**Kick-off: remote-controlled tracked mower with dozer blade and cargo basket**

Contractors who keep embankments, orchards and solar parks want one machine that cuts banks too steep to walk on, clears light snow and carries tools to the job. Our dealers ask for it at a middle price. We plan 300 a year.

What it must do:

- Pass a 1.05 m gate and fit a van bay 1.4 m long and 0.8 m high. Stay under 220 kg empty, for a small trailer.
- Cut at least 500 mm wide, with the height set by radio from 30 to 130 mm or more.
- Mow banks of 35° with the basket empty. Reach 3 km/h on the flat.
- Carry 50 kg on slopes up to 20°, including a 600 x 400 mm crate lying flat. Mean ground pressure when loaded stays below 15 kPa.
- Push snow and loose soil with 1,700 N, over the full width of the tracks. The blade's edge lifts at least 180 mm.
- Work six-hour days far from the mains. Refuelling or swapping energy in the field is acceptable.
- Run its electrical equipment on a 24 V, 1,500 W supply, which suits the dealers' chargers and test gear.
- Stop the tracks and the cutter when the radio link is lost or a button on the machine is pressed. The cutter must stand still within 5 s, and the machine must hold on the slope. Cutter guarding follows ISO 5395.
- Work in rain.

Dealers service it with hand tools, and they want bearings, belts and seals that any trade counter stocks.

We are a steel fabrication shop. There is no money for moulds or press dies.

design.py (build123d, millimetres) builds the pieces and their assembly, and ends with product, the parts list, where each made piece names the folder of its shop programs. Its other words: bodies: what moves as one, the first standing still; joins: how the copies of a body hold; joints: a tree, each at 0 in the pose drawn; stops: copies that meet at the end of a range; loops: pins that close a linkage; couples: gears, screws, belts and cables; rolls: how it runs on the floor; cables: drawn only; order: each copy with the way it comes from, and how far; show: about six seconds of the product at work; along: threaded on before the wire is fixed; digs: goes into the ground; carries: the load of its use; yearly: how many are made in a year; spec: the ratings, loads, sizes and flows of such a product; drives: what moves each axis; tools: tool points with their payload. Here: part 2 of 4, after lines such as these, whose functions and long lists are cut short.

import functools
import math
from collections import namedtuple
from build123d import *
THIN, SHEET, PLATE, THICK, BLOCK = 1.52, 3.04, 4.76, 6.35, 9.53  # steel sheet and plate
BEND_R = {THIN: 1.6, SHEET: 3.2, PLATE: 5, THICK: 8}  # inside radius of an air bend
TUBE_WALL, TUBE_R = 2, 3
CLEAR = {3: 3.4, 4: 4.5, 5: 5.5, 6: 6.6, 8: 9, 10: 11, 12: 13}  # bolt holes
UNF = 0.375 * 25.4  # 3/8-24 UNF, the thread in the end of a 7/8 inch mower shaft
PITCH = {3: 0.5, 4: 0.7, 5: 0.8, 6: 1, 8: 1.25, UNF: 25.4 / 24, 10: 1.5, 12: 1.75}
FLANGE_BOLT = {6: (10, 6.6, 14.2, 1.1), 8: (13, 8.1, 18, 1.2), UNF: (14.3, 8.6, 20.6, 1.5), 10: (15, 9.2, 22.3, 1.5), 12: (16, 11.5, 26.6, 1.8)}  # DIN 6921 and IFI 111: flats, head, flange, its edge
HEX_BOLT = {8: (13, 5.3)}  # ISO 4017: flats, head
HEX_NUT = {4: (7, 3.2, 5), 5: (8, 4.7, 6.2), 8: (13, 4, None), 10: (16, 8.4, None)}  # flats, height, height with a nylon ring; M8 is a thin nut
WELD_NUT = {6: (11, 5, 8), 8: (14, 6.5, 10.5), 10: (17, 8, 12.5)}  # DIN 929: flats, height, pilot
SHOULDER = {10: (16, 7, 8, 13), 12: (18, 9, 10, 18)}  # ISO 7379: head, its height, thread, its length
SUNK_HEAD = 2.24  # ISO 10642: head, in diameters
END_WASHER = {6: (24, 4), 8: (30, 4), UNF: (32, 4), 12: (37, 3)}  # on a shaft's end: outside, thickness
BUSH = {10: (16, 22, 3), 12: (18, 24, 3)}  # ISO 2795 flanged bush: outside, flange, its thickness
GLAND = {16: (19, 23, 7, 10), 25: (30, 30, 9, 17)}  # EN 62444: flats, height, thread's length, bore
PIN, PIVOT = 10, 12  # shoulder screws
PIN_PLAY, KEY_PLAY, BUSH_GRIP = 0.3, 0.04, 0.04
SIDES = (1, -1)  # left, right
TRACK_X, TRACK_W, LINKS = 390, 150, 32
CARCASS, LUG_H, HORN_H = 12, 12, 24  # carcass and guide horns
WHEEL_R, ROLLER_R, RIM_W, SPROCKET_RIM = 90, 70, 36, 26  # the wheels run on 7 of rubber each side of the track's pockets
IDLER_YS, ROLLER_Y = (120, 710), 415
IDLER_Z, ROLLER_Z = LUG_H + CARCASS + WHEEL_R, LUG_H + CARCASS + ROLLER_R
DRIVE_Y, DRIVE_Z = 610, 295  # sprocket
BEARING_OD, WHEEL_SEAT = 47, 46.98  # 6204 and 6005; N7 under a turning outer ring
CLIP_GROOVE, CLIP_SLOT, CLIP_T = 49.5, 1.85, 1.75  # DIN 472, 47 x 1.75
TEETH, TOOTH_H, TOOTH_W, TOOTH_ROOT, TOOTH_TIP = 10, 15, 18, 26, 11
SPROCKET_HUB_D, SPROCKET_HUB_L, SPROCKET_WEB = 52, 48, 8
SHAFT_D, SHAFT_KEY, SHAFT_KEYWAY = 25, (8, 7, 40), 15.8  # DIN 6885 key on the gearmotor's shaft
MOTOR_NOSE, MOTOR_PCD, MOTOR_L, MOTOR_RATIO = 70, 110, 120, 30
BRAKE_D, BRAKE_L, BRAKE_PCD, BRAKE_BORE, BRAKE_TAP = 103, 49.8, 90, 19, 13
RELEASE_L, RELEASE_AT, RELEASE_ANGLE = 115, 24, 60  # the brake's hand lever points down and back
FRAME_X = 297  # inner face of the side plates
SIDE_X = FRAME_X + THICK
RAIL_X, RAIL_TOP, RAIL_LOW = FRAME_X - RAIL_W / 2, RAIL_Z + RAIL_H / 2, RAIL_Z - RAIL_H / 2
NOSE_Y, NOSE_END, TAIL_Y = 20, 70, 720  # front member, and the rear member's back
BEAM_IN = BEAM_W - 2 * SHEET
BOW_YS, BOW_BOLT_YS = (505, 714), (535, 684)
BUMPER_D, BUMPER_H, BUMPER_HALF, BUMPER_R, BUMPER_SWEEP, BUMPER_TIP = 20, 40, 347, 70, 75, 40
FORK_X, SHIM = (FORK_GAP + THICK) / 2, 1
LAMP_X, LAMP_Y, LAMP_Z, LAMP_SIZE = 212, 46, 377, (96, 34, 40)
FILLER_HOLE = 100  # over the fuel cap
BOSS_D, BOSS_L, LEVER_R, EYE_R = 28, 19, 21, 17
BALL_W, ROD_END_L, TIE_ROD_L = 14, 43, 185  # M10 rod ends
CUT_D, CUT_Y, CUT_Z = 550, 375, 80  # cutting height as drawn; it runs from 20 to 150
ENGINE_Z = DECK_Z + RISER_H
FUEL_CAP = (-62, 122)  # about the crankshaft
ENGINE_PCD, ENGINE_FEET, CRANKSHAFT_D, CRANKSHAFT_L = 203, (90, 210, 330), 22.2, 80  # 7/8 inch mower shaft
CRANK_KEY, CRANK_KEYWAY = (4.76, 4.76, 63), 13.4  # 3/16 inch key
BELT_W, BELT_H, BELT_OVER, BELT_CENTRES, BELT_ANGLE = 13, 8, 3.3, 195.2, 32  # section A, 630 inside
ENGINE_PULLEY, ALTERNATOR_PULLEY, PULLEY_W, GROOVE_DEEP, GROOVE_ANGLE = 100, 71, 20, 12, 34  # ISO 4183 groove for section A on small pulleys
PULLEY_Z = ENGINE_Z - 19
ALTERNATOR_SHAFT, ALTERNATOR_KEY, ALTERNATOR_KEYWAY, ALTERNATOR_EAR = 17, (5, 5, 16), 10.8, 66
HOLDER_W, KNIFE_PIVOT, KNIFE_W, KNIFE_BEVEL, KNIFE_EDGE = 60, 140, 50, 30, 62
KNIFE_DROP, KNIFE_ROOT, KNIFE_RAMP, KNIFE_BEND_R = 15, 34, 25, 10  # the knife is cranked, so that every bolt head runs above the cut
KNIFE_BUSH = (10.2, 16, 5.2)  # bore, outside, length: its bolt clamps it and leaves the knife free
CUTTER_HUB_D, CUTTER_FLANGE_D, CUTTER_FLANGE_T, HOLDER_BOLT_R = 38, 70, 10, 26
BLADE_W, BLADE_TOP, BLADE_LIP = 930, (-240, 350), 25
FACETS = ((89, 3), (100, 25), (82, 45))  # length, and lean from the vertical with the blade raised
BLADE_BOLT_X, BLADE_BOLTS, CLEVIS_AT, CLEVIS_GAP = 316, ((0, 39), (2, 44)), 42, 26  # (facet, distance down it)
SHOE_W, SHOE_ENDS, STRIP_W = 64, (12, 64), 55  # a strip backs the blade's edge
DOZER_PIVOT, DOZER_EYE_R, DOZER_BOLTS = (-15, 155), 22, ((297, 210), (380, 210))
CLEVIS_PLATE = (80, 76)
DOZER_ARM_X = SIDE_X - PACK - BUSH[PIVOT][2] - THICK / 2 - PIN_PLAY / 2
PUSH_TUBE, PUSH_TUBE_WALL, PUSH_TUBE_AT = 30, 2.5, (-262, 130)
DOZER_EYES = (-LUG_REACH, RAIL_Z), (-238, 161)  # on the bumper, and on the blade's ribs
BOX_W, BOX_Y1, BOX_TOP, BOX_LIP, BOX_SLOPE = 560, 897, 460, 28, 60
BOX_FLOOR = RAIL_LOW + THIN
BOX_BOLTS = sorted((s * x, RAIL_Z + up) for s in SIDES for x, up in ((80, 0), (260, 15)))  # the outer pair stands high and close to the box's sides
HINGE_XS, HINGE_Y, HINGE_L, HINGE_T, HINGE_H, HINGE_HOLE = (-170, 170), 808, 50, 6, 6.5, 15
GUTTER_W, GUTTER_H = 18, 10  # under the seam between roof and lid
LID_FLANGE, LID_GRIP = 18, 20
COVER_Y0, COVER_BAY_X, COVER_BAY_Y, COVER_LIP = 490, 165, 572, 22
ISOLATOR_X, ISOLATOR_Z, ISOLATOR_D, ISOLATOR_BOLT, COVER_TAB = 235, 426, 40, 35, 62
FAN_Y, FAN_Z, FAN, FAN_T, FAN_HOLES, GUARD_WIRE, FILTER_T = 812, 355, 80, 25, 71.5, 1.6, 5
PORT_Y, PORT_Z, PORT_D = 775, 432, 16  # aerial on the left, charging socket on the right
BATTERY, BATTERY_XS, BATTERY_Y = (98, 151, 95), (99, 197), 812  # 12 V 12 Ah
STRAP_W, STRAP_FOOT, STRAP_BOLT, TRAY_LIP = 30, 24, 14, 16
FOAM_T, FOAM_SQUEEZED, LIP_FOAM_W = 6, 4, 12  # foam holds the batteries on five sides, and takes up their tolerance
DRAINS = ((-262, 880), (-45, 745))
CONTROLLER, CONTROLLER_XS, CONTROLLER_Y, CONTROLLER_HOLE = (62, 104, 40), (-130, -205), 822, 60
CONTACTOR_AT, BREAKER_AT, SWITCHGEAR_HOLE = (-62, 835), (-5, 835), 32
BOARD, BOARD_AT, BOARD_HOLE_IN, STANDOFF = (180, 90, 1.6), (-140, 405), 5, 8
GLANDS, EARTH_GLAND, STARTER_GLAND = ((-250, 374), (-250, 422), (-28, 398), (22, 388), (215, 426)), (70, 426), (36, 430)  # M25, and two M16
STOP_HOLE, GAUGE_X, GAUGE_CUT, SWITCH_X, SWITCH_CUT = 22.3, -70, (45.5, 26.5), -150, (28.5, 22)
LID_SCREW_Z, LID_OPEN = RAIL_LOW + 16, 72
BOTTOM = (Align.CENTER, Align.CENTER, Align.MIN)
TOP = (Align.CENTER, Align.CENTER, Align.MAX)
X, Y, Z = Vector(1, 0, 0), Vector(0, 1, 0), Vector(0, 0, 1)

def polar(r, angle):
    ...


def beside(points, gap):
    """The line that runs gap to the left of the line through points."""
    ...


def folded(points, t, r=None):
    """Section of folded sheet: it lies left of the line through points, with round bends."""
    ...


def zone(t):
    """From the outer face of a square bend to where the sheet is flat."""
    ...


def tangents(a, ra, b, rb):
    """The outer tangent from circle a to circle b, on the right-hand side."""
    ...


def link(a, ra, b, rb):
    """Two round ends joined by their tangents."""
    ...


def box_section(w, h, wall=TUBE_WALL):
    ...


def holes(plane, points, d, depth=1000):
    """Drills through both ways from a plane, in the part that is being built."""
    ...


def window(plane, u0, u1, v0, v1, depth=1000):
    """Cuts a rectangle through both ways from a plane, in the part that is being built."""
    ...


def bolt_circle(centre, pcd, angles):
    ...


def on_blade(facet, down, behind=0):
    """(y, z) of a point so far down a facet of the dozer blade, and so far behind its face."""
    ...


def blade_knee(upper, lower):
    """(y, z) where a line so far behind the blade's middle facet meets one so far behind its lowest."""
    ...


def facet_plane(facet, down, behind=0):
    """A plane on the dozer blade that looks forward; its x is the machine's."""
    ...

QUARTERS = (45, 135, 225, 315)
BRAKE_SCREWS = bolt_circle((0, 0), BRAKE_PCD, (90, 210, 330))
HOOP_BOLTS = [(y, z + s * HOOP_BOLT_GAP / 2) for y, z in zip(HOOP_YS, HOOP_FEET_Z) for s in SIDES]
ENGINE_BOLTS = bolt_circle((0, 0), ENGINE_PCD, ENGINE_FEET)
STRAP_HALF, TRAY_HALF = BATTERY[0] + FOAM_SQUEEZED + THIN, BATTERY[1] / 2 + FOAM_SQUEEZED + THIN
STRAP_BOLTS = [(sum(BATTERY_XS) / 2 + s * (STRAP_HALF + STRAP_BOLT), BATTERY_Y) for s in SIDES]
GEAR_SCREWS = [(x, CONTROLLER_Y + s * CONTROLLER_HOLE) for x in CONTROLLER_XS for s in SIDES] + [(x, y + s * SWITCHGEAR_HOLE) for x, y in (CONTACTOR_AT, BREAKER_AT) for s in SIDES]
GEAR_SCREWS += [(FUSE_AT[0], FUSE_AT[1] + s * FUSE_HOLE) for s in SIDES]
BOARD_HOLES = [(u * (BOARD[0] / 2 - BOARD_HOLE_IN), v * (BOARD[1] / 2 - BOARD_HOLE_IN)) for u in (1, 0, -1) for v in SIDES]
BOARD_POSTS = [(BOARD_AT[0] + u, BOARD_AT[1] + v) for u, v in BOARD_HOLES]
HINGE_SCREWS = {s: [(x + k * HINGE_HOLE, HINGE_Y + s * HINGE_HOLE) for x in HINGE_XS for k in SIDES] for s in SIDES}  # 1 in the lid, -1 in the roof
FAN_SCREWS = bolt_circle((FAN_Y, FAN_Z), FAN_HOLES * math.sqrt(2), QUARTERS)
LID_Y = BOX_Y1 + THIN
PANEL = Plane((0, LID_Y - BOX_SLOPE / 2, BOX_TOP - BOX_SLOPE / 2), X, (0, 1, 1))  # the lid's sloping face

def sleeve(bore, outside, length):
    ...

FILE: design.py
def make_blade_holder():
    with BuildPart() as holder:
        with BuildSketch():
            SlotCenterToCenter(2 * KNIFE_PIVOT, HOLDER_W, rotation=90)
        extrude(amount=BLOCK)
        holes(Plane.XY, [(0, 0)], CRANKSHAFT_D + 0.02)  # the crankshaft's end centres it
        holes(Plane.XY, [(0, s * HOLDER_BOLT_R) for s in SIDES], CLEAR[8])
        holes(Plane.XY, [(0, s * KNIFE_PIVOT) for s in SIDES], CLEAR[10])
    return holder.part


def make_knife_bush():
    bore, outside, length = KNIFE_BUSH
    with BuildPart() as bush:
        Cylinder(outside / 2, length, align=BOTTOM)
        chamfer(bush.edges().group_by(Axis.Z)[-1], 0.3)
        holes(Plane.XY, [(0, 0)], bore)
    return bush.part


KNIFE_L = round(math.sqrt((CUT_D / 2) ** 2 - (KNIFE_W / 2) ** 2) - KNIFE_PIVOT)


def knife_blank():
    """The pivot lies on the z axis, and the edges on z = 0."""
    foot = KNIFE_ROOT + KNIFE_DROP / math.tan(math.radians(KNIFE_RAMP))
    with BuildPart() as blank:
        with BuildSketch(Plane.YZ):
            add(folded([(0, KNIFE_DROP), (KNIFE_ROOT, KNIFE_DROP), (foot, 0), (KNIFE_L, 0)], PLATE, KNIFE_BEND_R))
        extrude(amount=KNIFE_W / 2, both=True)
        with BuildSketch(Plane.XY.offset(KNIFE_DROP)):
            Circle(KNIFE_W / 2)
        extrude(amount=PLATE)
        holes(Plane.XY, [(0, 0)], KNIFE_BUSH[1] + PIN_PLAY)
    return blank.part


def make_knife():
    run = PLATE / math.tan(math.radians(KNIFE_BEVEL))
    with BuildPart() as knife:
        add(knife_blank())
        with BuildSketch(Plane.XZ.offset(-KNIFE_L)):  # both edges cut
            for s in SIDES:
                Polygon((s * KNIFE_W / 2, 0), (s * KNIFE_W / 2, PLATE), (s * (KNIFE_W / 2 - run), PLATE), align=None)
        extrude(amount=KNIFE_EDGE, mode=Mode.SUBTRACT)
    return knife.part


# ---------------------------------------------------------------- dozer
BLADE_LINE = [BLADE_TOP, *[on_blade(k, length) for k, (length, _) in enumerate(FACETS)]]
SHOE_LINE = [on_blade(0, SHOE_ENDS[0], SHEET), beside(BLADE_LINE, SHEET)[1], blade_knee(SHEET, SHEET + PLATE), on_blade(2, SHOE_ENDS[1], SHEET + PLATE)]  # on the blade, then on its strip


def make_dozer_blade():
    with BuildPart() as blade:
        with BuildSketch(Plane.YZ):
            add(folded([on_blade(0, 0, BLADE_LIP), *BLADE_LINE], SHEET))
        extrude(amount=BLADE_W / 2, both=True)
        for facet, down in BLADE_BOLTS:
            holes(facet_plane(facet, down), [(s * BLADE_BOLT_X, 0) for s in SIDES], CLEAR[10], 5)
        holes(facet_plane(1, CLEVIS_AT), [(0, s * CLEVIS_GAP / 2) for s in SIDES], CLEAR[8], 5)
    return blade.part


def make_edge_strip():
    facet, down = BLADE_BOLTS[1]
    with BuildPart() as strip:
        with BuildSketch():
            Rectangle(BLADE_W, STRIP_W, align=(Align.CENTER, Align.MIN))
        extrude(amount=-PLATE)
        holes(Plane.XY, [(s * BLADE_BOLT_X, FACETS[facet][0] - down) for s in SIDES], CLEAR[10])
    return strip.part


def make_dozer_shoe():
    with BuildPart() as shoe:
        with BuildSketch(Plane.YZ):
            add(folded(SHOE_LINE, SHEET))
        extrude(amount=SHOE_W / 2, both=True)
        for facet, down in BLADE_BOLTS:
            holes(facet_plane(facet, down), [(0, 0)], CLEAR[10], 15)
    return shoe.part


def make_dozer_arm():
    y, z = DOZER_PIVOT
    heel, waist = (PUSH_TUBE_AT[0] + 30, PUSH_TUBE_AT[1] - 23), (PUSH_TUBE_AT[0] + 70, z + 45)
    with BuildPart() as arm:
        with BuildSketch(Plane.YZ) as outline:
            Polygon(*beside(SHOE_LINE, SHEET), on_blade(2, SHOE_ENDS[1], 24), heel, *tangents(heel, 0, DOZER_PIVOT, DOZER_EYE_R)[1:],
                    *tangents(DOZER_PIVOT, DOZER_EYE_R, waist, 0), on_blade(0, SHOE_ENDS[0], 20), align=None)
            fillet([outline.sketch_local.vertices().sort_by_distance((*corner, 0))[0] for corner in (heel, waist)], 25)
            with Locations(DOZER_PIVOT):
                Circle(DOZER_EYE_R)
        extrude(amount=THICK / 2, both=True)
        holes(Plane.YZ, [DOZER_PIVOT], BOSS_D + PIN_PLAY)
        holes(Plane.YZ, [PUSH_TUBE_AT], 8)  # vents the push tube
    return arm.part


def make_blade_rib():
    """A pair stands on the push tube, bears on the edge strip, and takes the actuator's pin."""
    y, z = DOZER_EYES[1]
    back = [on_blade(2, SHOE_ENDS[1], 20), (y + EYE_R, PUSH_TUBE_AT[1] - 24), (y + EYE_R, z + 4), (y - 2, z + 25)]  # cut back for the actuator's tube
    with BuildPart() as rib:
        with BuildSketch(Plane.YZ) as outline:
            Polygon(on_blade(1, 10, SHEET + BLOCK), blade_knee(SHEET + BLOCK, SHEET + PLATE), SHOE_LINE[-1], *back, on_blade(1, 10, SHEET + BLOCK + 8), align=None)
            fillet([outline.sketch_local.vertices().sort_by_distance((*corner, 0))[0] for corner in back], 8)
            with Locations(PUSH_TUBE_AT):
                RectangleRounded(PUSH_TUBE + PIN_PLAY, PUSH_TUBE + PIN_PLAY, TUBE_R, mode=Mode.SUBTRACT)
        extrude(amount=THICK / 2, both=True)
        holes(Plane.YZ, DOZER_EYES[1:], PIN + PIN_PLAY)
    return rib.part


PUSH_TUBE_L = 2 * DOZER_ARM_X - THICK


def make_push_tube():
    with BuildPart() as tube:
        with BuildSketch(Plane.YZ):
            add(box_section(PUSH_TUBE, PUSH_TUBE, PUSH_TUBE_WALL))
        extrude(amount=PUSH_TUBE_L / 2, both=True)
    return tube.part


def make_dozer_hanger():
    y, z = DOZER_PIVOT
    upper, lower = HOOP_BOLTS[:2]
    with BuildPart() as hanger:
        with BuildSketch(Plane.YZ) as outline:
            add(link(DOZER_PIVOT, DOZER_EYE_R, DOZER_BOLTS[0], DOZER_EYE_R))
            add(link(DOZER_BOLTS[0], DOZER_EYE_R, DOZER_BOLTS[1], DOZER_EYE_R))
            add(link(DOZER_PIVOT, DOZER_EYE_R, lower, EYE_R))  # the hoop's front bolts clamp this arm
            add(link(lower, EYE_R, upper, EYE_R))
            fillet(outline.sketch_local.vertices().sort_by_distance((y + 1.5 * DOZER_EYE_R, z + DOZER_EYE_R, 0))[0], 25)
        extrude(amount=THICK / 2, both=True)
        holes(Plane.YZ, [DOZER_PIVOT], PIVOT + PIN_PLAY)
        holes(Plane.YZ, DOZER_BOLTS, CLEAR[8])
        holes(Plane.YZ, [upper, lower], CLEAR[10])
    return hanger.part


def make_clevis_plate():
    with BuildPart() as plate:
        with BuildSketch():
            RectangleRounded(*CLEVIS_PLATE, 5)
        extrude(amount=BLOCK)
        holes(Plane.XY, [(0, s * CLEVIS_GAP / 2) for s in SIDES], 8)
    return plate.part


# ---------------------------------------------------------------- cover and rear box
def make_top_cover():
    inset = zone(THIN) + 1
    with BuildPart() as cover:
        with BuildSketch(Plane.YZ):
            add(folded([(TAIL_Y - 1, BOX_TOP), (COVER_Y0, BOX_TOP), (COVER_Y0, BOX_TOP - COVER_TAB)], THIN))
        extrude(amount=SIDE_X - inset, both=True)
        window(Plane.XZ, -SIDE_X, ISOLATOR_X - 50, BOX_TOP - COVER_TAB, BOX_TOP - COVER_LIP)
        with BuildSketch(Plane.XZ.offset(1 - TAIL_Y)):  # side lips
            add(folded([(SIDE_X, BOX_TOP - COVER_LIP), (SIDE_X, BOX_TOP), (-SIDE_X, BOX_TOP), (-SIDE_X, BOX_TOP - COVER_LIP)], THIN))
        extrude(amount=TAIL_Y - 1 - COVER_Y0 - inset)
        with BuildSketch():  # the engine rises through this bay
            with Locations((0, COVER_Y0)):
                RectangleRounded(2 * COVER_BAY_X, 2 * (COVER_BAY_Y - COVER_Y0), 30)
        extrude(amount=BOX_TOP, mode=Mode.SUBTRACT)
        holes(Plane.XY, [(s * RAIL_X, y) for s in SIDES for y in BOW_BOLT_YS], CLEAR[6])
        holes(Plane.XZ, [(ISOLATOR_X, ISOLATOR_Z)], ISOLATOR_D + 0.6)
        holes(Plane.XZ, [(ISOLATOR_X + s * ISOLATOR_BOLT, ISOLATOR_Z) for s in SIDES], CLEAR[6])
    return cover.part


def make_box_body():
    with BuildPart() as body:
        with BuildSketch(Plane.YZ):
            add(folded([(HINGE_Y - 1, BOX_TOP), (TAIL_Y, BOX_TOP), (TAIL_Y, RAIL_LOW), (BOX_Y1, RAIL_LOW), (BOX_Y1, RAIL_LOW + BOX_LIP)], THIN))
        extrude(amount=BOX_W / 2, both=True)
        front, floor = Plane.XZ.offset(-TAIL_Y), Plane.XY.offset(RAIL_LOW)
        holes(front, BOX_BOLTS, CLEAR[8], 5)
        holes(front, GLANDS, 25.4, 5)
        holes(front, [EARTH_GLAND, STARTER_GLAND], 16.4, 5)
        holes(front, BOARD_POSTS, 4.2, 5)  # M3 clinch standoffs
        holes(floor, STRAP_BOLTS, CLEAR[6], 5)
        holes(floor, GEAR_SCREWS, CLEAR[4], 5)
        holes(floor, DRAINS, 6, 5)
        holes(Plane.XY.offset(BOX_TOP), HINGE_SCREWS[-1], CLEAR[5], 5)
        holes(Plane.XZ.offset(-BOX_Y1), [(0, LID_SCREW_Z)], WELD_NUT[6][2], 5)
    return body.part


def make_box_side():
    y0, y1, top = TAIL_Y + THIN, BOX_Y1 - THIN, BOX_TOP - THIN
    slope = BOX_SLOPE - 2
    with BuildPart() as side:
        with BuildSketch(Plane.YZ) as outline:
            Polygon((y0, BOX_FLOOR), (y1, BOX_FLOOR), (y1, top - slope), (y1 - slope, top), (y0, top), align=None)
            fillet(outline.vertices(), 2)
            with Locations((HINGE_Y, top)):  # the gutter drains through this notch
                RectangleRounded(GUTTER_W + PIN_PLAY, 2 * GUTTER_H, zone(THIN), mode=Mode.SUBTRACT)
        extrude(amount=THIN / 2, both=True)
        with BuildSketch(Plane.YZ):  # fan grille
            with Locations((FAN_Y, FAN_Z)):
                for r in (14, 24, 34):
                    spoke = math.degrees(4.5 / r)
                    for start in range(-90, 270, 120):
                        SlotArc(Edge.make_circle(r, start_angle=start + spoke, end_angle=start + 120 - spoke), 6)
        extrude(amount=THIN, both=True, mode=Mode.SUBTRACT)
        holes(Plane.YZ, FAN_SCREWS, CLEAR[4])
        holes(Plane.YZ, [(PORT_Y, PORT_Z)], PORT_D + 0.2)
    return side.part


def make_gutter():
    """Its front wall is seam-welded under the roof; the lid swings clear of its rear wall."""
    with BuildPart() as gutter:
        with BuildSketch(Plane.YZ):
            add(folded([(-GUTTER_W / 2, 0), (-GUTTER_W / 2, -GUTTER_H), (GUTTER_W / 2, -GUTTER_H), (GUTTER_W / 2, -1)], THIN))
        extrude(amount=BOX_W / 2, both=True)
    return gutter.part


LID_HALF = BOX_W / 2 + zone(THIN)
LID_LINE = [(LID_Y, RAIL_LOW), (LID_Y, BOX_TOP - BOX_SLOPE), (LID_Y - BOX_SLOPE, BOX_TOP), (HINGE_Y + 1, BOX_TOP)]


def lid_flanges(length):
    """The two side flanges of one face of the lid, mitred at their ends. The face lies on z = 0, and runs along y."""
    gap, mitre = 2.5, (LID_FLANGE - zone(THIN)) * math.tan(math.radians(22.5))
    with BuildPart() as flanges:
        with BuildSketch(Plane.XZ.offset(-gap)):
            add(folded([(LID_HALF, -LID_FLANGE), (LID_HALF, 0), (-LID_HALF, 0), (-LID_HALF, -LID_FLANGE)], THIN))
        extrude(amount=2 * gap - length)
        with BuildSketch(Plane.YZ):
            for end, way in ((gap, 1), (length - gap, -1)):
                Polygon((end, -zone(THIN) - 1), (end, -LID_FLANGE), (end + way * mitre, -LID_FLANGE), align=None)
        extrude(amount=LID_HALF, both=True, mode=Mode.SUBTRACT)
    return flanges.part


def make_box_lid():
    out, down = polar(LID_GRIP, -45)
    with BuildPart() as lid:
        with BuildSketch(Plane.YZ):  # a finger lip flares out under the box
            add(folded([(LID_Y + out, RAIL_LOW + down), *LID_LINE], THIN))
        extrude(amount=LID_HALF - zone(THIN) - 1, both=True)
        for start, end in zip(LID_LINE, LID_LINE[1:]):
            run = Vector(0, *start) - Vector(0, *end)
            add(Plane((0, *end), X, X.cross(run)) * lid_flanges(run.length))
        holes(Plane.XY.offset(BOX_TOP), HINGE_SCREWS[1], CLEAR[5], 5)
        holes(Plane.XZ.offset(-LID_Y), [(0, LID_SCREW_Z)], CLEAR[6], 5)
        holes(PANEL, [(0, 0)], STOP_HOLE, 5)
        for x, (w, h) in ((GAUGE_X, GAUGE_CUT), (SWITCH_X, SWITCH_CUT)):
            window(PANEL, x - w / 2, x + w / 2, -h / 2, h / 2, 5)
    return lid.part


def make_battery_tray():
    with BuildPart() as tray:
        with BuildSketch(Plane.YZ):
            add(folded([(-TRAY_HALF, TRAY_LIP), (-TRAY_HALF, 0), (TRAY_HALF, 0), (TRAY_HALF, TRAY_LIP)], THIN))
        extrude(amount=STRAP_HALF + STRAP_FOOT, both=True)
        holes(Plane.XY, [(s * (STRAP_HALF + STRAP_BOLT), 0) for s in SIDES], CLEAR[6])
    return tray.part


def make_battery_strap():
    half = [(STRAP_HALF + STRAP_FOOT, THIN), (STRAP_HALF, THIN), (STRAP_HALF, BATTERY[2] + FOAM_SQUEEZED + THIN)]
    with BuildPart() as strap:
        with BuildSketch(Plane.XZ):
            add(folded(half + [(-x, z) for x, z in half[::-1]], THIN))
        extrude(amount=STRAP_W / 2, both=True)
        holes(Plane.XY, [(s * (STRAP_HALF + STRAP_BOLT), 0) for s in SIDES], CLEAR[6])
    return strap.part


def make_control_board():
    with BuildPart() as board:
        with BuildSketch():
            Rectangle(*BOARD[:2])
        extrude(amount=BOARD[2])
        holes(Plane.XY, BOARD_HOLES, 3.2)
    return board.part


# ---------------------------------------------------------------- bought: tracks and drives
TRACK_CORNERS = [(IDLER_YS[0], IDLER_Z), (IDLER_YS[1], IDLER_Z), (DRIVE_Y, DRIVE_Z)]


def track_outline(r):
    with BuildSketch() as outline:
        Polygon(*TRACK_CORNERS, align=None)
        offset(amount=r)
    return outline.sketch


def track_stations(shift):
    """Places on the track's pitch line, a link apart: y along the track, z outward. Station 0 lies over the sprocket."""
    line = (Plane.YZ * track_outline(WHEEL_R + CARCASS / 2)).wire()
    start = line.param_at_point((0, DRIVE_Y, DRIVE_Z + WHEEL_R + CARCASS / 2))
    middle = Vector(0, ROLLER_Y + 100, IDLER_Z + 50)
    for k in range(LINKS):
        u = (start + (k + shift) / LINKS) % 1
        out = X.cross(line % u)
        yield Location(Plane(line @ u, X, out if out.dot(line @ u - middle) > 0 else -out))


def make_track():
    with BuildPart() as tread:  # one link's two stepped lugs and two guide horns
        with BuildSketch(Plane.XY.offset(CARCASS / 2 - 2)):
            Polygon((13, 0), (25, 0), (33, -17), (55, -17), (63, 0), (74.5, 0), (74.5, 19), (56, 19), (49, 4), (39, 4), (32, 19), (13, 19), align=None)
        extrude(amount=LUG_H + 2, taper=12)
        for depth, (width, length) in ((CARCASS / 2 - 2, (20, 28)), (CARCASS / 2 + HORN_H, (9, 10))):
            with BuildSketch(Plane.XY.offset(-depth)), Locations((RIM_W / 2 + 12, 0)):
                Rectangle(width, length)
        loft()
        mirror(about=Plane.YZ)
    with BuildPart() as track:
        with BuildSketch(Plane.YZ):
            add(track_outline(WHEEL_R + CARCASS))
            add(track_outline(WHEEL_R), mode=Mode.SUBTRACT)
        extrude(amount=TRACK_W / 2, both=True)
        with Locations(*track_stations(0)):  # pockets between the steel cross bars
            Box(TOOTH_W + 4, TOOTH_ROOT + 4, CARCASS + 6, mode=Mode.SUBTRACT)
        with Locations(*track_stations(0.5)):
            add(tread.part)
        split(bisect_by=Plane.XY)
    return track.part


def make_gearmotor_case():
    """The flange lies on z = 0, and the output points to +z."""
    with BuildPart() as case:
        Cylinder(MOTOR_NOSE / 2, 45, align=BOTTOM)
        chamfer(case.edges().group_by(Axis.Z)[-1], 1)
        with BuildSketch():
            RectangleRounded(104, 104, 14)
        extrude(amount=-14)
        Cylinder(50, MOTOR_L, align=TOP)
        for depth, length in ((40, 8), (MOTOR_L - 10, 10)):  # end shields of the motor
            with Locations((0, 0, -depth)):
                Cylinder(55, length, align=TOP)
        with Locations((0, 0, -79)), PolarLocations(52, 24):
            Box(6, 4, 62)  # cooling ribs
        with Locations((57, 0, -79)):
            Box(16, 30, 44)  # terminal box
        holes(Plane.XY, bolt_circle((0, 0), MOTOR_PCD, QUARTERS), 8, 14)
        holes(Plane.XY.offset(-MOTOR_L), BRAKE_SCREWS, 5, BRAKE_TAP)
        Cylinder(16.1, 45, align=BOTTOM, mode=Mode.SUBTRACT)
        Cylinder(BRAKE_BORE / 2 + 0.1, MOTOR_L, align=TOP, mode=Mode.SUBTRACT)
        with Locations((0, 0, -79)):
            Cylinder(26, 52, mode=Mode.SUBTRACT)  # the stator's bore
    return case.part


SPROCKET_UP = TRACK_X - FRAME_X  # from the gearmotor's flange
SHAFT_END = SPROCKET_UP + BEAM_IN / 2 - 1


def slot_key(width, height, length):
    with BuildPart() as key:
        with BuildSketch(Plane((-height, 0, 0), Z, X)):
            SlotOverall(length, width)
        extrude(amount=height)
    return key.part


def seat_cutter(key, top, z):
    return Pos(top, 0, z) * slot_key(*key)


def make_gearmotor_output():
    with BuildPart() as shaft:
        Cylinder(SHAFT_D / 2, SHAFT_END, align=BOTTOM)
        chamfer(shaft.edges().group_by(Axis.Z)[-1], 1)
        Cylinder(16, SPROCKET_UP - SPROCKET_HUB_L / 2, align=BOTTOM)
        add(seat_cutter(SHAFT_KEY, SHAFT_KEYWAY - 0.3, SPROCKET_UP), mode=Mode.SUBTRACT)
        holes(Plane.XY.offset(SHAFT_END), [(0, 0)], 8, 20)
    return shaft.part


def make_gearmotor_rotor():
    with BuildPart() as rotor:
        with Locations((0, 0, -0.5)):
            Cylinder(BRAKE_BORE / 2, MOTOR_L + 27, align=TOP)
        with Locations((0, 0, -79)):
            Cylinder(25.5, 50)  # magnets
        with Locations((0, BRAKE_BORE / 2 + 0.8, -MOTOR_L - 17)):
            Box(6, 3.6, 18)  # key for the brake's hub
    return rotor.part


def make_brake_body():
    with BuildPart() as brake:
        Cylinder(BRAKE_D / 2, BRAKE_L, align=BOTTOM)
        chamfer(brake.edges().group_by(Axis.Z)[-1], 1)
        with Locations((0, 0, 7)):  # room for the disc between flange and armature, inside the sealed case
            Cylinder(40, 7, align=BOTTOM, mode=Mode.SUBTRACT)
        Cylinder(15.5, BRAKE_L - 6, align=BOTTOM, mode=Mode.SUBTRACT)
        holes(Plane.XY, BRAKE_SCREWS, 5.3)
    return brake.part


def make_brake_lever():
    """A yoke on two pins in the brake's case, with its handle along x."""
    r = BRAKE_D / 2
    with BuildPart() as lever:
        with BuildSketch(Plane.XY.offset(RELEASE_AT)):
            Circle(r + 4)
            Circle(r + 1, mode=Mode.SUBTRACT)
            with Locations((-7, 0)):
                Rectangle(2 * r, 3 * r, align=(Align.MAX, Align.CENTER), mode=Mode.SUBTRACT)
        extrude(amount=6, both=True)
        for s in SIDES:
            with Locations(at(0, s * r, RELEASE_AT, s * Y)):
                Cylinder(4, 6, align=BOTTOM)
        with Locations(at(RELEASE_L, 0, RELEASE_AT, X)):
            Cylinder(4, RELEASE_L - r - 2, align=TOP)
            Cylinder(8, 30, align=TOP)
    return lever.part


def make_brake_disc():
    """Drawn released, with an air gap on each face."""
    with BuildPart() as disc, Locations((0, 0, 7.2)):
        Cylinder(39, 6.6, align=BOTTOM)
        Cylinder(15, 20, align=BOTTOM)
        Cylinder(BRAKE_BORE / 2, 20, align=BOTTOM, mode=Mode.SUBTRACT)
        Box(6, BRAKE_BORE / 2 + 2.8, 20, align=(Align.CENTER, Align.MIN, Align.MIN), mode=Mode.SUBTRACT)
    return disc.part


def make_bearing_ring(bore, width, outer):
    middle = bore + 0.32 * (BEARING_OD - bore)
    return sleeve(middle + 0.1, BEARING_OD, width) if outer else sleeve(bore, middle, width)


def make_circlip():
    with BuildPart() as clip:
        with BuildSketch():
            Circle(CLIP_GROOVE / 2)
            with Locations((0, -0.9)):
                Circle(CLIP_GROOVE / 2 - 3.5, mode=Mode.SUBTRACT)
            with Locations((-6.6, -20.5), (6.6, -20.5)):
                Circle(3)
                Circle(1.25, mode=Mode.SUBTRACT)
            with Locations((0, -22)):
                Rectangle(7.3, 12, mode=Mode.SUBTRACT)
        extrude(amount=CLIP_T)
    return clip.part


def make_actuator_housing(retracted):
    """The rear pin lies along x through the origin; the rod points to +z and the motor lies at +y."""
    with BuildPart() as housing:
        with BuildSketch(Plane.YZ):
            add(link((0, 0), 10, (0, 20), 10))
        extrude(amount=10, both=True)
        with BuildSketch(Plane.XY.offset(18)):
            add(link((0, 0), 19, (0, 38), 20))
        extrude(amount=30)
        with BuildSketch(Plane.XY.offset(48)):
            RectangleRounded(30, 32, 9)
            with GridLocations(30, 8, 2, 2):  # flutes of the extruded tube
                Circle(1.5, mode=Mode.SUBTRACT)
        extrude(amount=retracted - 68)
        with Locations((0, 38, 48)):
            Cylinder(19, 72, align=BOTTOM)
        fillet(housing.faces().filter_by(Plane.XY).sort_by_distance((0, 38, 120))[0].edges(), 5)
        with Locations((0, 0, 48)):
            Cylinder(10.05, retracted, align=BOTTOM, mode=Mode.SUBTRACT)
        holes(Plane.YZ, [(0, 0)], PIN + 0.2)
    return housing.part


def make_actuator_rod(retracted):
    """Drawn fully in."""
    with BuildPart() as rod:
        with Locations((0, 0, 48)):
            Cylinder(10, retracted - 38, align=BOTTOM)
        chamfer(rod.edges().group_by(Axis.Z)[-1], 2)
        holes(Plane.YZ, [(0, retracted)], PIN + 0.2)
    return rod.part


def make_rod_end():
    with BuildPart() as end:
        Cylinder(13, 10.5, rotation=(0, 90, 0))
        with BuildSketch(Plane.XY.offset(-11)):
            Circle(5)
        with BuildSketch(Plane.XY.offset(-24)):
            Circle(7.5)
        loft()
        with Locations((0, 0, -24)):
            Cylinder(7.5, ROD_END_L - 24, align=TOP)
        with BuildSketch(Plane.XY.offset(-ROD_END_L)):
            RegularPolygon(8.5, 6, major_radius=False, rotation=30)
        extrude(amount=6.5)
        Sphere(9.55, rotation=(0, 90, 0), mode=Mode.SUBTRACT)
        holes(Plane.XY.offset(-ROD_END_L), [(0, 0)], 10, 20)
    return end.part


def make_rod_end_ball():
    with BuildPart() as ball:
        Sphere(9.5, rotation=(0, 90, 0))
        Box(BALL_W, 20, 20, mode=Mode.INTERSECT)
        holes(Plane.YZ, [(0, 0)], PIN)
    return ball.part


# ---------------------------------------------------------------- bought: engine and alternator
BARREL_Z, SHROUD_Z = 68, 126
SHROUD_ROWS = [(SHROUD_Z, 132, 180, -22), (160, 150, 194, -20), (205, 148, 190, -17), (230, 128, 160, -10), (252, 98, 112, 0), (265, 55, 58, 5)]  # height, half width, half length, middle
PULLEY_DOWN = ENGINE_Z - PULLEY_Z


def make_engine_block():
    """The mounting face lies on z = 0, and the cylinder points forward."""
    with BuildPart() as block:
        Cylinder(90, 12, align=BOTTOM)
        with Locations(*ENGINE_BOLTS):
            Cylinder(15, 18, align=BOTTOM)
        with BuildSketch(Plane.XY.offset(12)):
            RectangleRounded(166, 172, 50)
        extrude(amount=SHROUD_Z - 12)
        with BuildSketch(Plane.XZ), Locations((0, BARREL_Z)):
            RectangleRounded(76, 76, 20)
        extrude(amount=225)
        with BuildSketch(*[Plane.XZ.offset(95 + 11 * k) for k in range(11)]), Locations((0, BARREL_Z)):
            RectangleRounded(108, 104, 16)  # cooling fins
        extrude(amount=4)
        with Locations((-96, 62, 36)):
            Cylinder(27, SHROUD_Z - 36, align=BOTTOM)  # starter motor
        with Locations((56, -170, BARREL_Z)):
            Cylinder(17, 50, rotation=(0, 90, 0))  # carburettor
        with Locations((-50, -170, BARREL_Z)):
            Cylinder(13, 30, rotation=(0, 90, 0))  # exhaust stub
        with Locations((104, -10, SHROUD_Z - 22)):  # the solenoid that holds the flywheel brake open
            Cylinder(17, 60, rotation=(90, 0, 0))
            Box(24, 40, 12, align=(Align.MAX, Align.CENTER, Align.CENTER))
        holes(Plane.XY, ENGINE_BOLTS, 8, 18)
        Cylinder(14.1, SHROUD_Z - 10, align=BOTTOM, mode=Mode.SUBTRACT)
        with Locations((0, 0, BARREL_Z)):
            Cylinder(62, 66, mode=Mode.SUBTRACT)  # crank chamber
    return block.part

def make_engine_shroud():
    with BuildPart() as shroud:
        for z, width, length, middle in SHROUD_ROWS:
            with BuildSketch(Plane.XY.offset(z)), Locations((0, middle)):
                Ellipse(width, length)
        loft()
        with BuildSketch(Plane.XY.offset(238)), PolarLocations(84, 20):  # air inlets of the recoil starter
            SlotOverall(36, 8)
        extrude(amount=30, mode=Mode.SUBTRACT)
        with BuildSketch(Plane.XY.offset(222)), GridLocations(100, 0, 2, 1), Locations((0, -128)), HexLocations(6, 7, 3):  # two mesh panels
            RegularPolygon(4.5, 6, major_radius=False)
        extrude(amount=30, mode=Mode.SUBTRACT)
        with BuildSketch(Plane.XZ.offset(200)), Locations((0, 172)), GridLocations(12, 0, 7, 1):  # louvres in the nose
            SlotOverall(26, 6, rotation=90)
        extrude(amount=30, mode=Mode.SUBTRACT)
        with Locations((*FUEL_CAP, 200)):
            Cylinder(24, 58, align=BOTTOM)  # fuel cap
        with Locations((146, 20, 215)):
            Cylinder(9, 80, rotation=(90, 0, 0))  # starter grip
    return shroud.part


def make_valve_cover():
    with BuildPart() as cover:
        with BuildSketch(Plane.XZ.offset(225)), Locations((0, BARREL_Z)):
            RectangleRounded(86, 82, 14)
        extrude(amount=4)
        with BuildSketch(Plane.XZ.offset(229)), Locations((0, BARREL_Z)):
            RectangleRounded(68, 66, 18)
        extrude(amount=20, taper=10)
        with BuildSketch(Plane.XZ.offset(229)), Locations((0, BARREL_Z)), GridLocations(70, 66, 2, 2):
            RegularPolygon(4.5, 6)
        extrude(amount=5)
    return cover.part


def make_silencer():
    with BuildPart() as silencer:
        with Locations((-110, -170, BARREL_Z - 2)):
            Box(90, 96, 96)
        fillet(silencer.edges(), 12)
        with BuildSketch(Plane.XZ.offset(218)), Locations((-110, BARREL_Z - 2)), GridLocations(12, 0, 5, 1):
            SlotOverall(56, 5, rotation=90)  # heat shield
        extrude(amount=-3, mode=Mode.SUBTRACT)
    return silencer.part


def make_air_cleaner():
    with BuildPart() as cleaner:
        with Locations((116, -160, BARREL_Z + 6)):
            Box(70, 116, 96)
        fillet(cleaner.edges(), 14)
    return cleaner.part


def make_dipstick():
    with BuildPart() as dipstick:
        with BuildSketch(Plane((-83, -10, 60), Y, (-1, 0, 0))):
            Circle(10)
        extrude(amount=87)
        with Locations((-170, -10, 46)):
            Cylinder(13, 120, align=BOTTOM)
        with Locations((-170, -10, 166)):
            Cylinder(17, 14, align=BOTTOM)
            Box(8, 30, 28, align=BOTTOM)
    return dipstick.part


CRANK_KEY_Z = -PULLEY_DOWN + PULLEY_W / 2 - 2 - CRANK_KEY[2] / 2
ALTERNATOR_END = PULLEY_DOWN + PULLEY_W / 2 - 1


def make_crankshaft():
    with BuildPart() as shaft:
        Cylinder(CRANKSHAFT_D / 2, CRANKSHAFT_L, align=TOP)
        chamfer(shaft.edges().group_by(Axis.Z)[0], 1)
        with Locations((0, 0, SHROUD_Z - 10)):
            Cylinder(14, SHROUD_Z - 10 + PULLEY_DOWN - PULLEY_W / 2, align=TOP)
        with Locations((0, 0, BARREL_Z - 22), (0, 0, BARREL_Z + 22)):
            Cylinder(56, 20)  # crank webs
        add(seat_cutter(CRANK_KEY, CRANK_KEYWAY - 0.2, CRANK_KEY_Z), mode=Mode.SUBTRACT)
        holes(Plane.XY.offset(-CRANKSHAFT_L), [(0, 0)], UNF, 28)
    return shaft.part


def make_alternator_case():
    """The mounting face lies on z = 0, with the ears along y."""
    with BuildPart() as case:
        with BuildSketch():
            for s in SIDES:
                add(link((0, 0), 52, (0, s * ALTERNATOR_EAR), 12))
        extrude(amount=14)
        Cylinder(50, 100, align=BOTTOM)
        fillet(case.edges().group_by(Axis.Z)[-1], 8)
        with Locations((0, 0, 52)), PolarLocations(51, 20):
            Box(6, 4, 64)  # cooling ribs
        with Locations((0, 0, 100)):
            Box(50, 40, 12, align=BOTTOM)  # rectifier and regulator
        holes(Plane.XY, [(0, s * ALTERNATOR_EAR) for s in SIDES], 8)
        Cylinder(11.1, 90, align=BOTTOM, mode=Mode.SUBTRACT)
        with Locations((0, 0, 50)):
            Cylinder(28, 46, mode=Mode.SUBTRACT)  # the stator's bore
    return case.part


def make_alternator_shaft():
    with BuildPart() as shaft:
        Cylinder(ALTERNATOR_SHAFT / 2, ALTERNATOR_END, align=TOP)
        with Locations((0, 0, 90)):
            Cylinder(11, 90 + PULLEY_DOWN - PULLEY_W / 2, align=TOP)
        with Locations((0, 0, 50)):
            Cylinder(27.5, 44)  # magnets
        add(seat_cutter(ALTERNATOR_KEY, ALTERNATOR_KEYWAY - 0.3, -PULLEY_DOWN), mode=Mode.SUBTRACT)
        holes(Plane.XY.offset(-ALTERNATOR_END), [(0, 0)], 6, 18)
    return shaft.part


def make_v_belt():
    def run(out):
        return link((0, 0), ENGINE_PULLEY / 2 + out, (BELT_CENTRES, 0), ALTERNATOR_PULLEY / 2 + out)

    path = run(0).wire()
    start = tangents((0, 0), ENGINE_PULLEY / 2, (BELT_CENTRES, 0), ALTERNATOR_PULLEY / 2)[0]
    out, low = Vector(*start).normalized(), BELT_W / 2 - BELT_H * math.tan(math.radians(20))
    with BuildPart() as belt:
        with BuildSketch(Plane(start, out, out.cross(Z))):
            Polygon((BELT_OVER, -BELT_W / 2), (BELT_OVER, BELT_W / 2), (BELT_OVER - BELT_H, low), (BELT_OVER - BELT_H, -low), align=None)
        sweep(path=path)
    return belt.part


# ---------------------------------------------------------------- bought: electrics
def make_lamp():
    """Its foot stands on z = 0, and is tapped M6."""
    w, d, h = LAMP_SIZE
    up = LAMP_Z - RAIL_TOP
    with BuildPart() as lamp:
        with BuildSketch(Plane.XZ), Locations((0, up)):
            RectangleRounded(w, h, 5)
        extrude(amount=d / 2, both=True)
        with Locations((0, d / 2, up)), GridLocations(8, 0, 10, 1):
            Box(4, 12, h, mode=Mode.SUBTRACT)  # cooling fins
        with Locations((0, -d / 2, up)):
            Box(w - 6, 8, h - 6, mode=Mode.SUBTRACT)
        Box(30, 20, up - h / 2, align=BOTTOM)
        holes(Plane.XY, [(0, 0)], 6, 12)
    return lamp.part


def make_lamp_lens():
    w, d, h = LAMP_SIZE
    with BuildPart() as lens:
        with BuildSketch(Plane.XZ.offset(d / 2 - 4)), Locations((0, LAMP_Z - RAIL_TOP)):
            Rectangle(w - 6, h - 6)
        extrude(amount=3)
        with BuildSketch(Plane.XZ.offset(d / 2 - 1)), Locations((0, LAMP_Z - RAIL_TOP)), GridLocations(14.5, 16, 6, 2):
            Circle(6.5)
        extrude(amount=3, taper=30)
    return lens.part


def make_battery():
    w, l, h = BATTERY
    with BuildPart() as battery:
        Box(w, l, h, align=BOTTOM)
        chamfer(battery.edges().filter_by(Plane.XY), 2)
        with Locations((0, 15 - l / 2, h)), GridLocations(w - 40, 0, 2, 1):
            Box(10, 12, 6, align=BOTTOM)  # terminals
    return battery.part


def make_strap_foam():
    """Drawn at its free thickness; the strap's inner face is z = 0."""
    w, h = 2 * (STRAP_HALF - THIN), BATTERY[2] - TRAY_LIP
    with BuildPart() as strip:
        Box(w, STRAP_W, h, align=TOP)
        fillet(strip.edges().filter_by(Axis.Y).group_by(Axis.Z)[-1], BEND_R[THIN])
        with Locations((0, 0, -FOAM_T)):
            Box(w - 2 * FOAM_T, STRAP_W, h, align=TOP, mode=Mode.SUBTRACT)
    return strip.part


def make_lip_foam():
    """Drawn at its free thickness."""
    with BuildPart() as strip:
        Box(2 * BATTERY[0], LIP_FOAM_W, FOAM_T, align=BOTTOM)
    return strip.part


def footed(size, hole):
    """A case on a base plate with two screw holes along y."""
    w, l, h = size
    with BuildPart() as case:
        with BuildSketch():
            RectangleRounded(min(w, 40), 2 * hole + 14, 4)
        extrude(amount=2)
        with BuildSketch():
            RectangleRounded(w, l, 4)
        extrude(amount=h)
        holes(Plane.XY, [(0, s * hole) for s in SIDES], CLEAR[4])
    return case.part


def make_track_controller():
    w, l, h = CONTROLLER
    with BuildPart() as controller:
        add(footed(CONTROLLER, CONTROLLER_HOLE))
        with Locations((0, 14, h)), GridLocations(7, 0, 8, 1):
            Box(3.5, l - 28, 12, mode=Mode.SUBTRACT)  # heat sink
        with Locations((0, 12 - l / 2, h)), GridLocations(12, 0, 5, 1):
            Box(9, 14, 6, align=BOTTOM)  # terminals
    return controller.part


def switchgear(size, hole=SWITCHGEAR_HOLE):
    with BuildPart() as case:
        add(footed(size, hole))
        with Locations((0, 12, size[2]), (0, -12, size[2])):
            Cylinder(5, 8, align=BOTTOM)  # terminal studs
    return case.part


CONTACTOR, BREAKER, FUSE, RECEIVER = (44, 48, 52), (40, 48, 36), (26, 36, 22), (46, 28, 14)


def make_receiver():
    with BuildPart() as receiver:
        Box(*RECEIVER, align=BOTTOM)
        fillet(receiver.edges().filter_by(Axis.Z), 3)
    return receiver.part


def make_fan():
    with BuildPart() as fan:
        with BuildSketch(Plane.XY, Plane.XY.offset(FAN_T - 4)):
            RectangleRounded(FAN, FAN, 3.5)
        extrude(amount=4)
        Cylinder(FAN / 2 - 0.2, FAN_T, align=BOTTOM)
        Cylinder(38.2, FAN_T, align=BOTTOM, mode=Mode.SUBTRACT)
        Cylinder(17.5, FAN_T - 0.5, align=BOTTOM)
        with PolarLocations(28, 4):
            Box(23, 4, 3, align=BOTTOM)  # struts
        with Locations((0, 0, 14)), PolarLocations(26, 7):
            Box(20, 22, 1.2, rotation=(45, 0, 0))  # blades
        holes(Plane.XY, bolt_circle((0, 0), FAN_HOLES * math.sqrt(2), QUARTERS), 4.3)
    return fan.part


def make_fan_guard():
    with BuildPart() as guard:
        with BuildSketch():
            for r in (38, 31, 24, 17, 10):
                Circle(r + GUARD_WIRE / 2)
                Circle(r - GUARD_WIRE / 2, mode=Mode.SUBTRACT)
            for angle in QUARTERS[:2]:
                Rectangle(FAN_HOLES * math.sqrt(2), GUARD_WIRE, rotation=angle)
            with GridLocations(FAN_HOLES, FAN_HOLES, 2, 2):
                Circle(CLEAR[4] / 2 + GUARD_WIRE)
                Circle(CLEAR[4] / 2, mode=Mode.SUBTRACT)
        extrude(amount=GUARD_WIRE)
    return guard.part


def make_filter():
    with BuildPart() as screen:
        with BuildSketch():
            RectangleRounded(FAN, FAN, 3.5)
            Circle(38, mode=Mode.SUBTRACT)
        extrude(amount=FILTER_T)
        with BuildSketch():
            with GridLocations(7, 0, 11, 1):
                Rectangle(1, FAN)
            with GridLocations(0, 7, 1, 11):
                Rectangle(FAN, 1)
        extrude(amount=1.5)
        holes(Plane.XY, bolt_circle((0, 0), FAN_HOLES * math.sqrt(2), QUARTERS), CLEAR[4])
    return screen.part


def key_stem():
    with BuildPart() as stem:
        Cylinder(5, 14, align=BOTTOM)
        Box(16, 3, 3, align=BOTTOM)  # bayonet pin
    return stem.part


def make_isolator():
    with BuildPart() as switch:
        with BuildSketch():
            for s in SIDES:
                add(link((0, 0), ISOLATOR_D / 2 + 3, (s * ISOLATOR_BOLT, 0), 9))
        extrude(amount=4)
        Cylinder(ISOLATOR_D / 2, 34, align=TOP)
        Cylinder(11, 14, align=BOTTOM)
        with Locations((10, 0, -34), (-10, 0, -34)):
            Cylinder(5, 10, align=TOP)  # terminal studs
        holes(Plane.XY, [(s * ISOLATOR_BOLT, 0) for s in SIDES], CLEAR[6])
        add(key_stem(), mode=Mode.SUBTRACT)
    return switch.part


def make_isolator_key():
    with BuildPart() as key:
        with BuildSketch(Plane.XY.offset(14)):
            Circle(9)
            with Locations((0, 14)):
                RectangleRounded(38, 22, 8)
        extrude(amount=9)
        add(key_stem())
    return key.part


def make_stop_body():
    with BuildPart() as body:
        Cylinder(14.75, 11, align=BOTTOM)
        fillet(body.edges().group_by(Axis.Z)[-1], 1.2)
        Cylinder(28, 1.2, align=BOTTOM)  # yellow disc
        Cylinder(11, 13, align=TOP)
    return body.part


def make_stop_head():
    with BuildPart() as head:
        with Locations((0, 0, 20)):
            Cylinder(20, 19, align=BOTTOM)
        fillet(head.edges().group_by(Axis.Z)[-1], 9)
        with Locations((0, 0, 11)):
            Cylinder(9, 10, align=BOTTOM)
    return head.part


def make_stop_contacts():
    with BuildPart() as contacts:
        with Locations((0, 0, -13)):
            Box(29.5, 29.5, 6, align=TOP)
            with GridLocations(10, 0, 2, 1):
                Box(9.7, 38, 34, align=TOP)
    return contacts.part


def make_panel_ring(d, outside, height):
    with BuildPart() as ring:
        with BuildSketch():
            RegularPolygon(outside / 2, 6)
            Circle(d / 2, mode=Mode.SUBTRACT)
        extrude(amount=height)
    return ring.part


def snap_in(cut, depth):
    """A panel part with a rim, and two barbs behind the sheet."""
    w, h = cut
    with BuildPart() as part:
        Box(w + 2.5, h + 3, 2.2, align=BOTTOM)
        Box(w - 0.2, h - 0.2, depth, align=TOP)
        with BuildSketch(Plane.XZ):
            for s in SIDES:
                Polygon((s * (w / 2 - 0.2), -THIN), (s * (w / 2 + 0.5), -THIN), (s * (w / 2 - 0.2), -8), align=None)
        extrude(amount=4, both=True)
    return part.part


def make_gauge():
    with BuildPart() as gauge:
        add(snap_in(GAUGE_CUT, 20))
        with Locations((0, 0, 2.2)):
            Box(GAUGE_CUT[0] - 8, GAUGE_CUT[1] - 8, 1, mode=Mode.SUBTRACT)
    return gauge.part


def make_main_switch():
    with BuildPart() as switch:
        add(snap_in(SWITCH_CUT, 17))
        with BuildSketch(Plane.XZ):
            Polygon((-12, 2), (12, 2), (12, 6.5), (0, 3.8), (-12, 3.4), align=None)  # rocker
        extrude(amount=9, both=True)
    return switch.part


def port(length, d):
    with BuildPart() as part:
        Cylinder(10, 4, align=BOTTOM)
        Cylinder(d / 2, length, align=BOTTOM)
        fillet(part.edges().group_by(Axis.Z)[-1], 3)
        Cylinder(PORT_D / 2, 12, align=TOP)
    return part.part


def make_filler_plug():
    r = FILLER_HOLE / 2
    with BuildPart() as plug:
        with BuildSketch():
            add(link((0, 0), r + 6, (0, r + 8), 8))  # with a tab to peel it out by
        extrude(amount=2)
        Cylinder(r, THIN, align=TOP)
        with Locations((0, 0, -THIN)):
            Cone(r - 1, r + 1, 4, align=TOP)
        Cylinder(r - 3.5, 6, align=TOP, mode=Mode.SUBTRACT)
    return plug.part


def make_bumper_plug():
    w, h = BUMPER_H - 2 * TUBE_WALL + 0.08, BUMPER_D - 2 * TUBE_WALL + 0.08
    with BuildPart() as plug:
        with BuildSketch():
            RectangleRounded(BUMPER_H, BUMPER_D, TUBE_R)
        extrude(amount=5)
        fillet(plug.edges().group_by(Axis.Z)[-1], 2)
        with BuildSketch():
            RectangleRounded(w - 2.4, h - 2.4, 0.5)
        extrude(amount=-13)
        with BuildSketch(*[Plane.XY.offset(-3 * k) for k in range(1, 5)]):  # ribs
            RectangleRounded(w, h, TUBE_R - TUBE_WALL)
        extrude(amount=0.9)
        Box(w - 5.6, h - 5.6, 13, align=TOP, mode=Mode.SUBTRACT)
    return plug.part


def make_gland(d):
    flats, height, reach, bore = GLAND[d]
    with BuildPart() as gland:
        Cylinder(flats / 2 - 0.1, 1, align=BOTTOM)  # sealing ring
        Cylinder(0.48 * flats, height, align=BOTTOM)
        fillet(gland.edges().group_by(Axis.Z)[-1], flats / 6)
        for start, end in ((1, 0.24 * height), (0.24 * height + 1, 0.64 * height)):  # body and dome nut
            with BuildSketch(Plane.XY.offset(start)):
                RegularPolygon(flats / 2, 6, major_radius=False)
            extrude(amount=end - start)
        Cylinder(d / 2, reach, align=TOP)
        holes(Plane.XY, [(0, 0)], bore)
    return gland.part


def make_plug(hole, head, barb_at=None):
    with BuildPart() as plug:
        Cylinder(head / 2, 3, align=BOTTOM)
        fillet(plug.edges().group_by(Axis.Z)[-1], 2)
        Cylinder(hole / 2, 7, align=TOP)
        if barb_at:
            with Locations((0, 0, -barb_at)):
                Cone(hole / 2, hole / 2 + 0.4, 3, align=TOP)
            with PolarLocations(0, 3, angular_range=180):  # slits let the barbs give
                Box(head, 2, 7, align=TOP, mode=Mode.SUBTRACT)
        Cylinder(hole / 2 - 1.2, 7, align=TOP, mode=Mode.SUBTRACT)
    return plug.part


def make_hinge_leaf(side):
    """The pin lies along x, HINGE_H above the sheet; the leaf at +y has the middle knuckle."""
    inner = HINGE_H + 0.3
    with BuildPart() as leaf:
        with Locations((0, side * (HINGE_L / 2 + inner) / 2, 0)):
            Box(HINGE_L, HINGE_L / 2 - inner, HINGE_T, align=BOTTOM)
        for x, length in [(0, 23.6)] if side > 0 else [(-18.5, 13), (18.5, 13)]:
            with Locations((x, 0, HINGE_H)):
                Cylinder(HINGE_H - 0.3, length, rotation=(0, 90, 0))
            with Locations((x, side * 5.5, 1)):
                Box(length, 5, HINGE_T - 1, align=BOTTOM)
        if side > 0:
            with Locations(Pos(0, 0, HINGE_H) * Rot(-LID_OPEN, 0, 0) * Pos(0, 0, HINGE_T - HINGE_H)):
                Box(14, 12, 4, align=(Align.CENTER, Align.MAX, Align.MIN))  # stop
        with Locations((0, 0, HINGE_H)):
            Cylinder(3.05 if side > 0 else 3, HINGE_L, rotation=(0, 90, 0), mode=Mode.SUBTRACT if side > 0 else Mode.ADD)
        with Locations(*[(k * HINGE_HOLE, side * HINGE_HOLE, HINGE_T) for k in SIDES]):
            CounterSinkHole(CLEAR[5] / 2, SUNK_HEAD * 5 / 2, counter_sink_angle=90)
    return leaf.part


# ---------------------------------------------------------------- bought: fasteners
def flanged_hexagon(d, height):
    flats, _, flange, edge = FLANGE_BOLT[d]
    with BuildPart() as head:
        with BuildSketch():
            RegularPolygon(flats / 2, 6, major_radius=False)
        extrude(amount=height)
        Cone(0.475 * flats + 1.732 * height, 0.475 * flats, height, align=BOTTOM, mode=Mode.INTERSECT)
        Cylinder(flange / 2, edge, align=BOTTOM)
        with Locations((0, 0, edge)):
            Cone(flange / 2, flats / 2, 0.22 * (flange - flats), align=BOTTOM)
    return head.part


@functools.cache
def make_rod(d, length):
    with BuildPart() as rod:
        Cylinder(d / 2, length, align=TOP)
        chamfer(rod.edges().group_by(Axis.Z)[0], 0.4 * PITCH[d])
    return rod.part


@functools.cache
def make_bolt(d, length):
    with BuildPart() as bolt:
        add(flanged_hexagon(d, FLANGE_BOLT[d][1]))
        add(make_rod(d, length))
    return bolt.part


def make_hex_bolt(d, length):
    flats, head = HEX_BOLT[d]
    with BuildPart() as bolt:
        with BuildSketch():
            RegularPolygon(flats / 2, 6, major_radius=False)
        extrude(amount=head)
        add(make_rod(d, length))
    return bolt.part


@functools.cache
def make_flange_nut(d):
    with BuildPart() as nut:
        add(flanged_hexagon(d, d))
        holes(Plane.XY, [(0, 0)], d)
    return nut.part


@functools.cache
def make_nut(d, locking=False):
    flats, height, overall = HEX_NUT[d]
    with BuildPart() as nut:
        with BuildSketch():
            RegularPolygon(flats / 2, 6, major_radius=False)
        extrude(amount=height)
        if locking:
            Cylinder(0.47 * flats, overall, align=BOTTOM)
        holes(Plane.XY, [(0, 0)], d)
    return nut.part


def make_lock_nut(d):
    return make_nut(d, locking=True)


def make_weld_nut(d):
    flats, height, pilot = WELD_NUT[d]
    with BuildPart() as nut:
        with BuildSketch():
            RegularPolygon(flats / 2, 6, major_radius=False)
        extrude(amount=height)
        Cylinder(pilot / 2 - 0.05, 1, align=TOP)
        holes(Plane.XY, [(0, 0)], d)
    return nut.part


@functools.cache
def make_shoulder_screw(d, length, reach):
    head, height, thread, _ = SHOULDER[d]
    with BuildPart() as screw:
        Cylinder(head / 2, height, align=BOTTOM)
        chamfer(screw.edges().group_by(Axis.Z)[-1], 0.8)
        Cylinder(d / 2 - 0.01, length, align=TOP)
        add(make_rod(thread, length + reach))
        with BuildSketch(Plane.XY.offset(height)):
            RegularPolygon(d / 4, 6, major_radius=False)
        extrude(amount=-0.6 * height, mode=Mode.SUBTRACT)
    return screw.part


@functools.cache
def make_cap_screw(d, length):
    with BuildPart() as screw:
        Cylinder((1.5 * d + 1) / 2, d, align=BOTTOM)
        add(make_rod(d, length))
        with BuildSketch(Plane.XY.offset(d)):
            RegularPolygon(max(d - 1, 2.5) / 2, 6, major_radius=False)
        extrude(amount=-0.55 * d, mode=Mode.SUBTRACT)
    return screw.part


@functools.cache
def make_sunk_screw(d, length):
    head = SUNK_HEAD * d / 2
    with BuildPart() as screw:
        Cone(d / 2, head, head - d / 2, align=TOP)
        add(make_rod(d, length))
        with BuildSketch():
            RegularPolygon(0.3 * d, 6, major_radius=False)
        extrude(amount=-0.4 * d, mode=Mode.SUBTRACT)
    return screw.part


def make_washer(d):
    return sleeve(1.05 * d + 0.1, *END_WASHER[d])


def make_shim(d, outside, t):
    with BuildPart() as ring:
        Cylinder(outside / 2, t, align=BOTTOM)
        holes(Plane.XY, [(0, 0)], d + 0.1)
    return ring.part


def make_sunk_washer(d):
    with BuildPart() as washer:
        add(make_washer(d))
        with Locations((0, 0, END_WASHER[d][1])):
            CounterSinkHole(CLEAR[d] / 2, SUNK_HEAD * d / 2, counter_sink_angle=90)
    return washer.part


def make_bush(d, length):
    """The flange lies above z = 0."""
    outside, flange, thick = BUSH[d]
    with BuildPart() as bush:
        Cylinder(flange / 2, thick, align=BOTTOM)
        Cylinder((outside + BUSH_GRIP) / 2, length - thick, align=TOP)
        chamfer(bush.edges().group_by(Axis.Z)[0], 0.4)
        holes(Plane.XY, [(0, 0)], d + 0.03)
    return bush.part


def make_standoff():
    with BuildPart() as post:
        Cylinder(2.1, STANDOFF, align=BOTTOM)
        holes(Plane.XY, [(0, 0)], 3)
    return post.part


def make_lid_screw():
    with BuildPart() as screw:
        Cylinder(6, 8, align=BOTTOM)
        with BuildSketch(Plane.XY.offset(8)):
            Circle(12)
            with PolarLocations(13.5, 7):
                Circle(3.5, mode=Mode.SUBTRACT)
        extrude(amount=8)
        add(make_rod(6, 10))
    return screw.part


# ---------------------------------------------------------------- parts list: what each piece is, and where its copies sit
Part = namedtuple("Part", "make entry places travel")
PARTS = {}
STEEL, LOADED, BLACK, ZINC = "mild steel S235", "structural steel S355", "black paint", "#c8a860 zinc steel"  # yellow passivated


def at(x, y, z, way=Z, x_dir=None):
    """A place whose z axis points this way."""
    return Location(Plane(origin=(x, y, z), x_dir=x_dir, z_dir=way))


def behind(places, grip):
    """The places of the nuts on these bolts: one grip for all, or a list."""
    return [p * Pos(0, 0, -g) * Rot(180, 0, 0) for p, g in zip(places, grip if isinstance(grip, list) else [grip] * len(places))]


def made(name, make, places, material=STEEL, finish=BLACK, taps=()):
    entry = {"folder": name.lower().replace(" ", "_"), "material": material, "finish": finish}
    PARTS[name] = Part(make, entry | ({"threads": list(taps)} if taps else {}), places, 60)


def bought(name, make, places, sold_as, material=None, finish=None, grams=None, threads=(), travel=40, **more):
    entry = {"bought": sold_as, "material": material, "finish": finish, "grams": grams, "threads": list(threads), **more}
    PARTS[name] = Part(make, {k: v for k, v in entry.items() if v}, places, travel)


def thread(d, start, end, male=False, pitch=None):
    return {"male": male, "d": d, "pitch": pitch or PITCH[d], "from": list(start), "to": list(end)}


def tapped(d, points, z0, z1):
    return [thread(d, (x, y, z0), (x, y, z1)) for x, y in points]


def flange_nuts(name, d, places):
    bought(name, lambda: make_flange_nut(d), places, f"prevailing-torque flange nut M{d}, class 8, zinc plated, DIN 6927", "steel", ZINC, threads=tapped(d, [(0, 0)], 0, d), travel=d + 12)


def bolts(name, d, length, places, grip=None):
    """Flange bolts; with a grip, their lock nuts too. Those without have a locking patch."""
    bought(f"{name} bolt", lambda: make_bolt(d, length), places, f"hex flange bolt M{d} x {length}, class 8.8, zinc plated, DIN 6921" + ", with thread-locking patch" * (not grip), "steel", ZINC,
           threads=[thread(d, (0, 0, 0), (0, 0, -length), male=True)], travel=length + 2)
    if grip:
        flange_nuts(f"{name} nut", d, behind(places, grip))


def screws(name, d, length, places, grip=None, sunk=False):
    """Socket screws; with a grip, their lock nuts too. Those without go in with thread locker."""
    make, standard = (make_sunk_screw, "ISO10642") if sunk else (make_cap_screw, "ISO4762")
    bought(f"{name} screw", lambda: make(d, length), places, f"{standard} M{d}x{length}", travel=length + 2)
    if grip:
        bought(f"{name} nut", lambda: make_lock_nut(d), behind(places, grip), f"ISO10511 M{d}", travel=12)


def pins(name, d, length, places, tapped_plate=None, short_thread=None):
    """Shoulder screws. Their nuts run up to the shoulder; behind a tapped plate, thin nuts lock them."""
    size, reach = SHOULDER[d][2], short_thread or SHOULDER[d][3]
    kind = f"{d} x {length}, short thread M{size} x {reach}" if short_thread else f"ISO 7379 {d} x {length}, M{size}"
    bought(f"{name} screw", lambda: make_shoulder_screw(d, length, reach), places, f"shoulder screw {kind}, class 12.9, zinc flake", "steel", "zinc steel",
           threads=[thread(size, (0, 0, -length), (0, 0, -length - reach), male=True)], travel=length + reach + 2)
    if tapped_plate:
        bought(f"{name} nut", lambda: make_nut(size), behind(places, length + tapped_plate), f"ISO4035 M{size}", finish=ZINC, travel=10)
    else:
        flange_nuts(f"{name} nut", size, behind(places, length))


def weld_nuts(name, d, places):
    bought(name, lambda: make_weld_nut(d), places, f"hexagon weld nut M{d}, DIN 929, plain", STEEL, BLACK, threads=tapped(d, [(0, 0)], -1, WELD_NUT[d][1]), travel=5)


def bushes(name, d, length, places):
    bought(name, lambda: make_bush(d, length), places, f"flanged sintered bronze bush {d} x {BUSH[d][0]} x {length}, ISO 2795", "sintered bronze", "bronze", travel=length)


def bearings(name, code, bore, width, grams, places):
    for ring in ("inner", "outer"):
        bought(f"{name} {ring} ring", functools.partial(make_bearing_ring, bore, width, ring == "outer"), places,
               f"sealed deep-groove ball bearing {code}, {bore} x {BEARING_OD} x {width}", "bearing steel", "steel", grams * (0.6 if ring == "outer" else 0.4), travel=80)


def shims(name, d, outside, places, t=SHIM):
    """Shim rings; gives the places of the screws' heads on them."""
    bought(f"{name} shim", lambda: make_shim(d, outside, t), places, f"shim rings {d} x {outside}, DIN 988, made up to suit, {t} as drawn", "steel", "steel", travel=5)
    return [p * Pos(0, 0, t) for p in places]


def actuators(name, rating, xs, eyes, x_dir):
    force, speed, stroke, retracted = rating
    reach = Vector(0, *eyes[1]) - Vector(0, *eyes[0])
    places = [at(x, *eyes[0], reach, x_dir) for x in xs]
    sold_as = f"electric linear actuator 24 V, {force} N, {speed} mm/s, stroke {stroke}, {retracted} between pins, self-locking, with end switches"
    bought(f"{name} housing", lambda: make_actuator_housing(retracted), places, sold_as, "aluminium and zinc", "aluminium", 850)
    bought(f"{name} rod", lambda: make_actuator_rod(retracted), [p * Pos(0, 0, reach.length - retracted) for p in places], sold_as, "stainless steel", "chrome", 250)
    return reach.normalized()
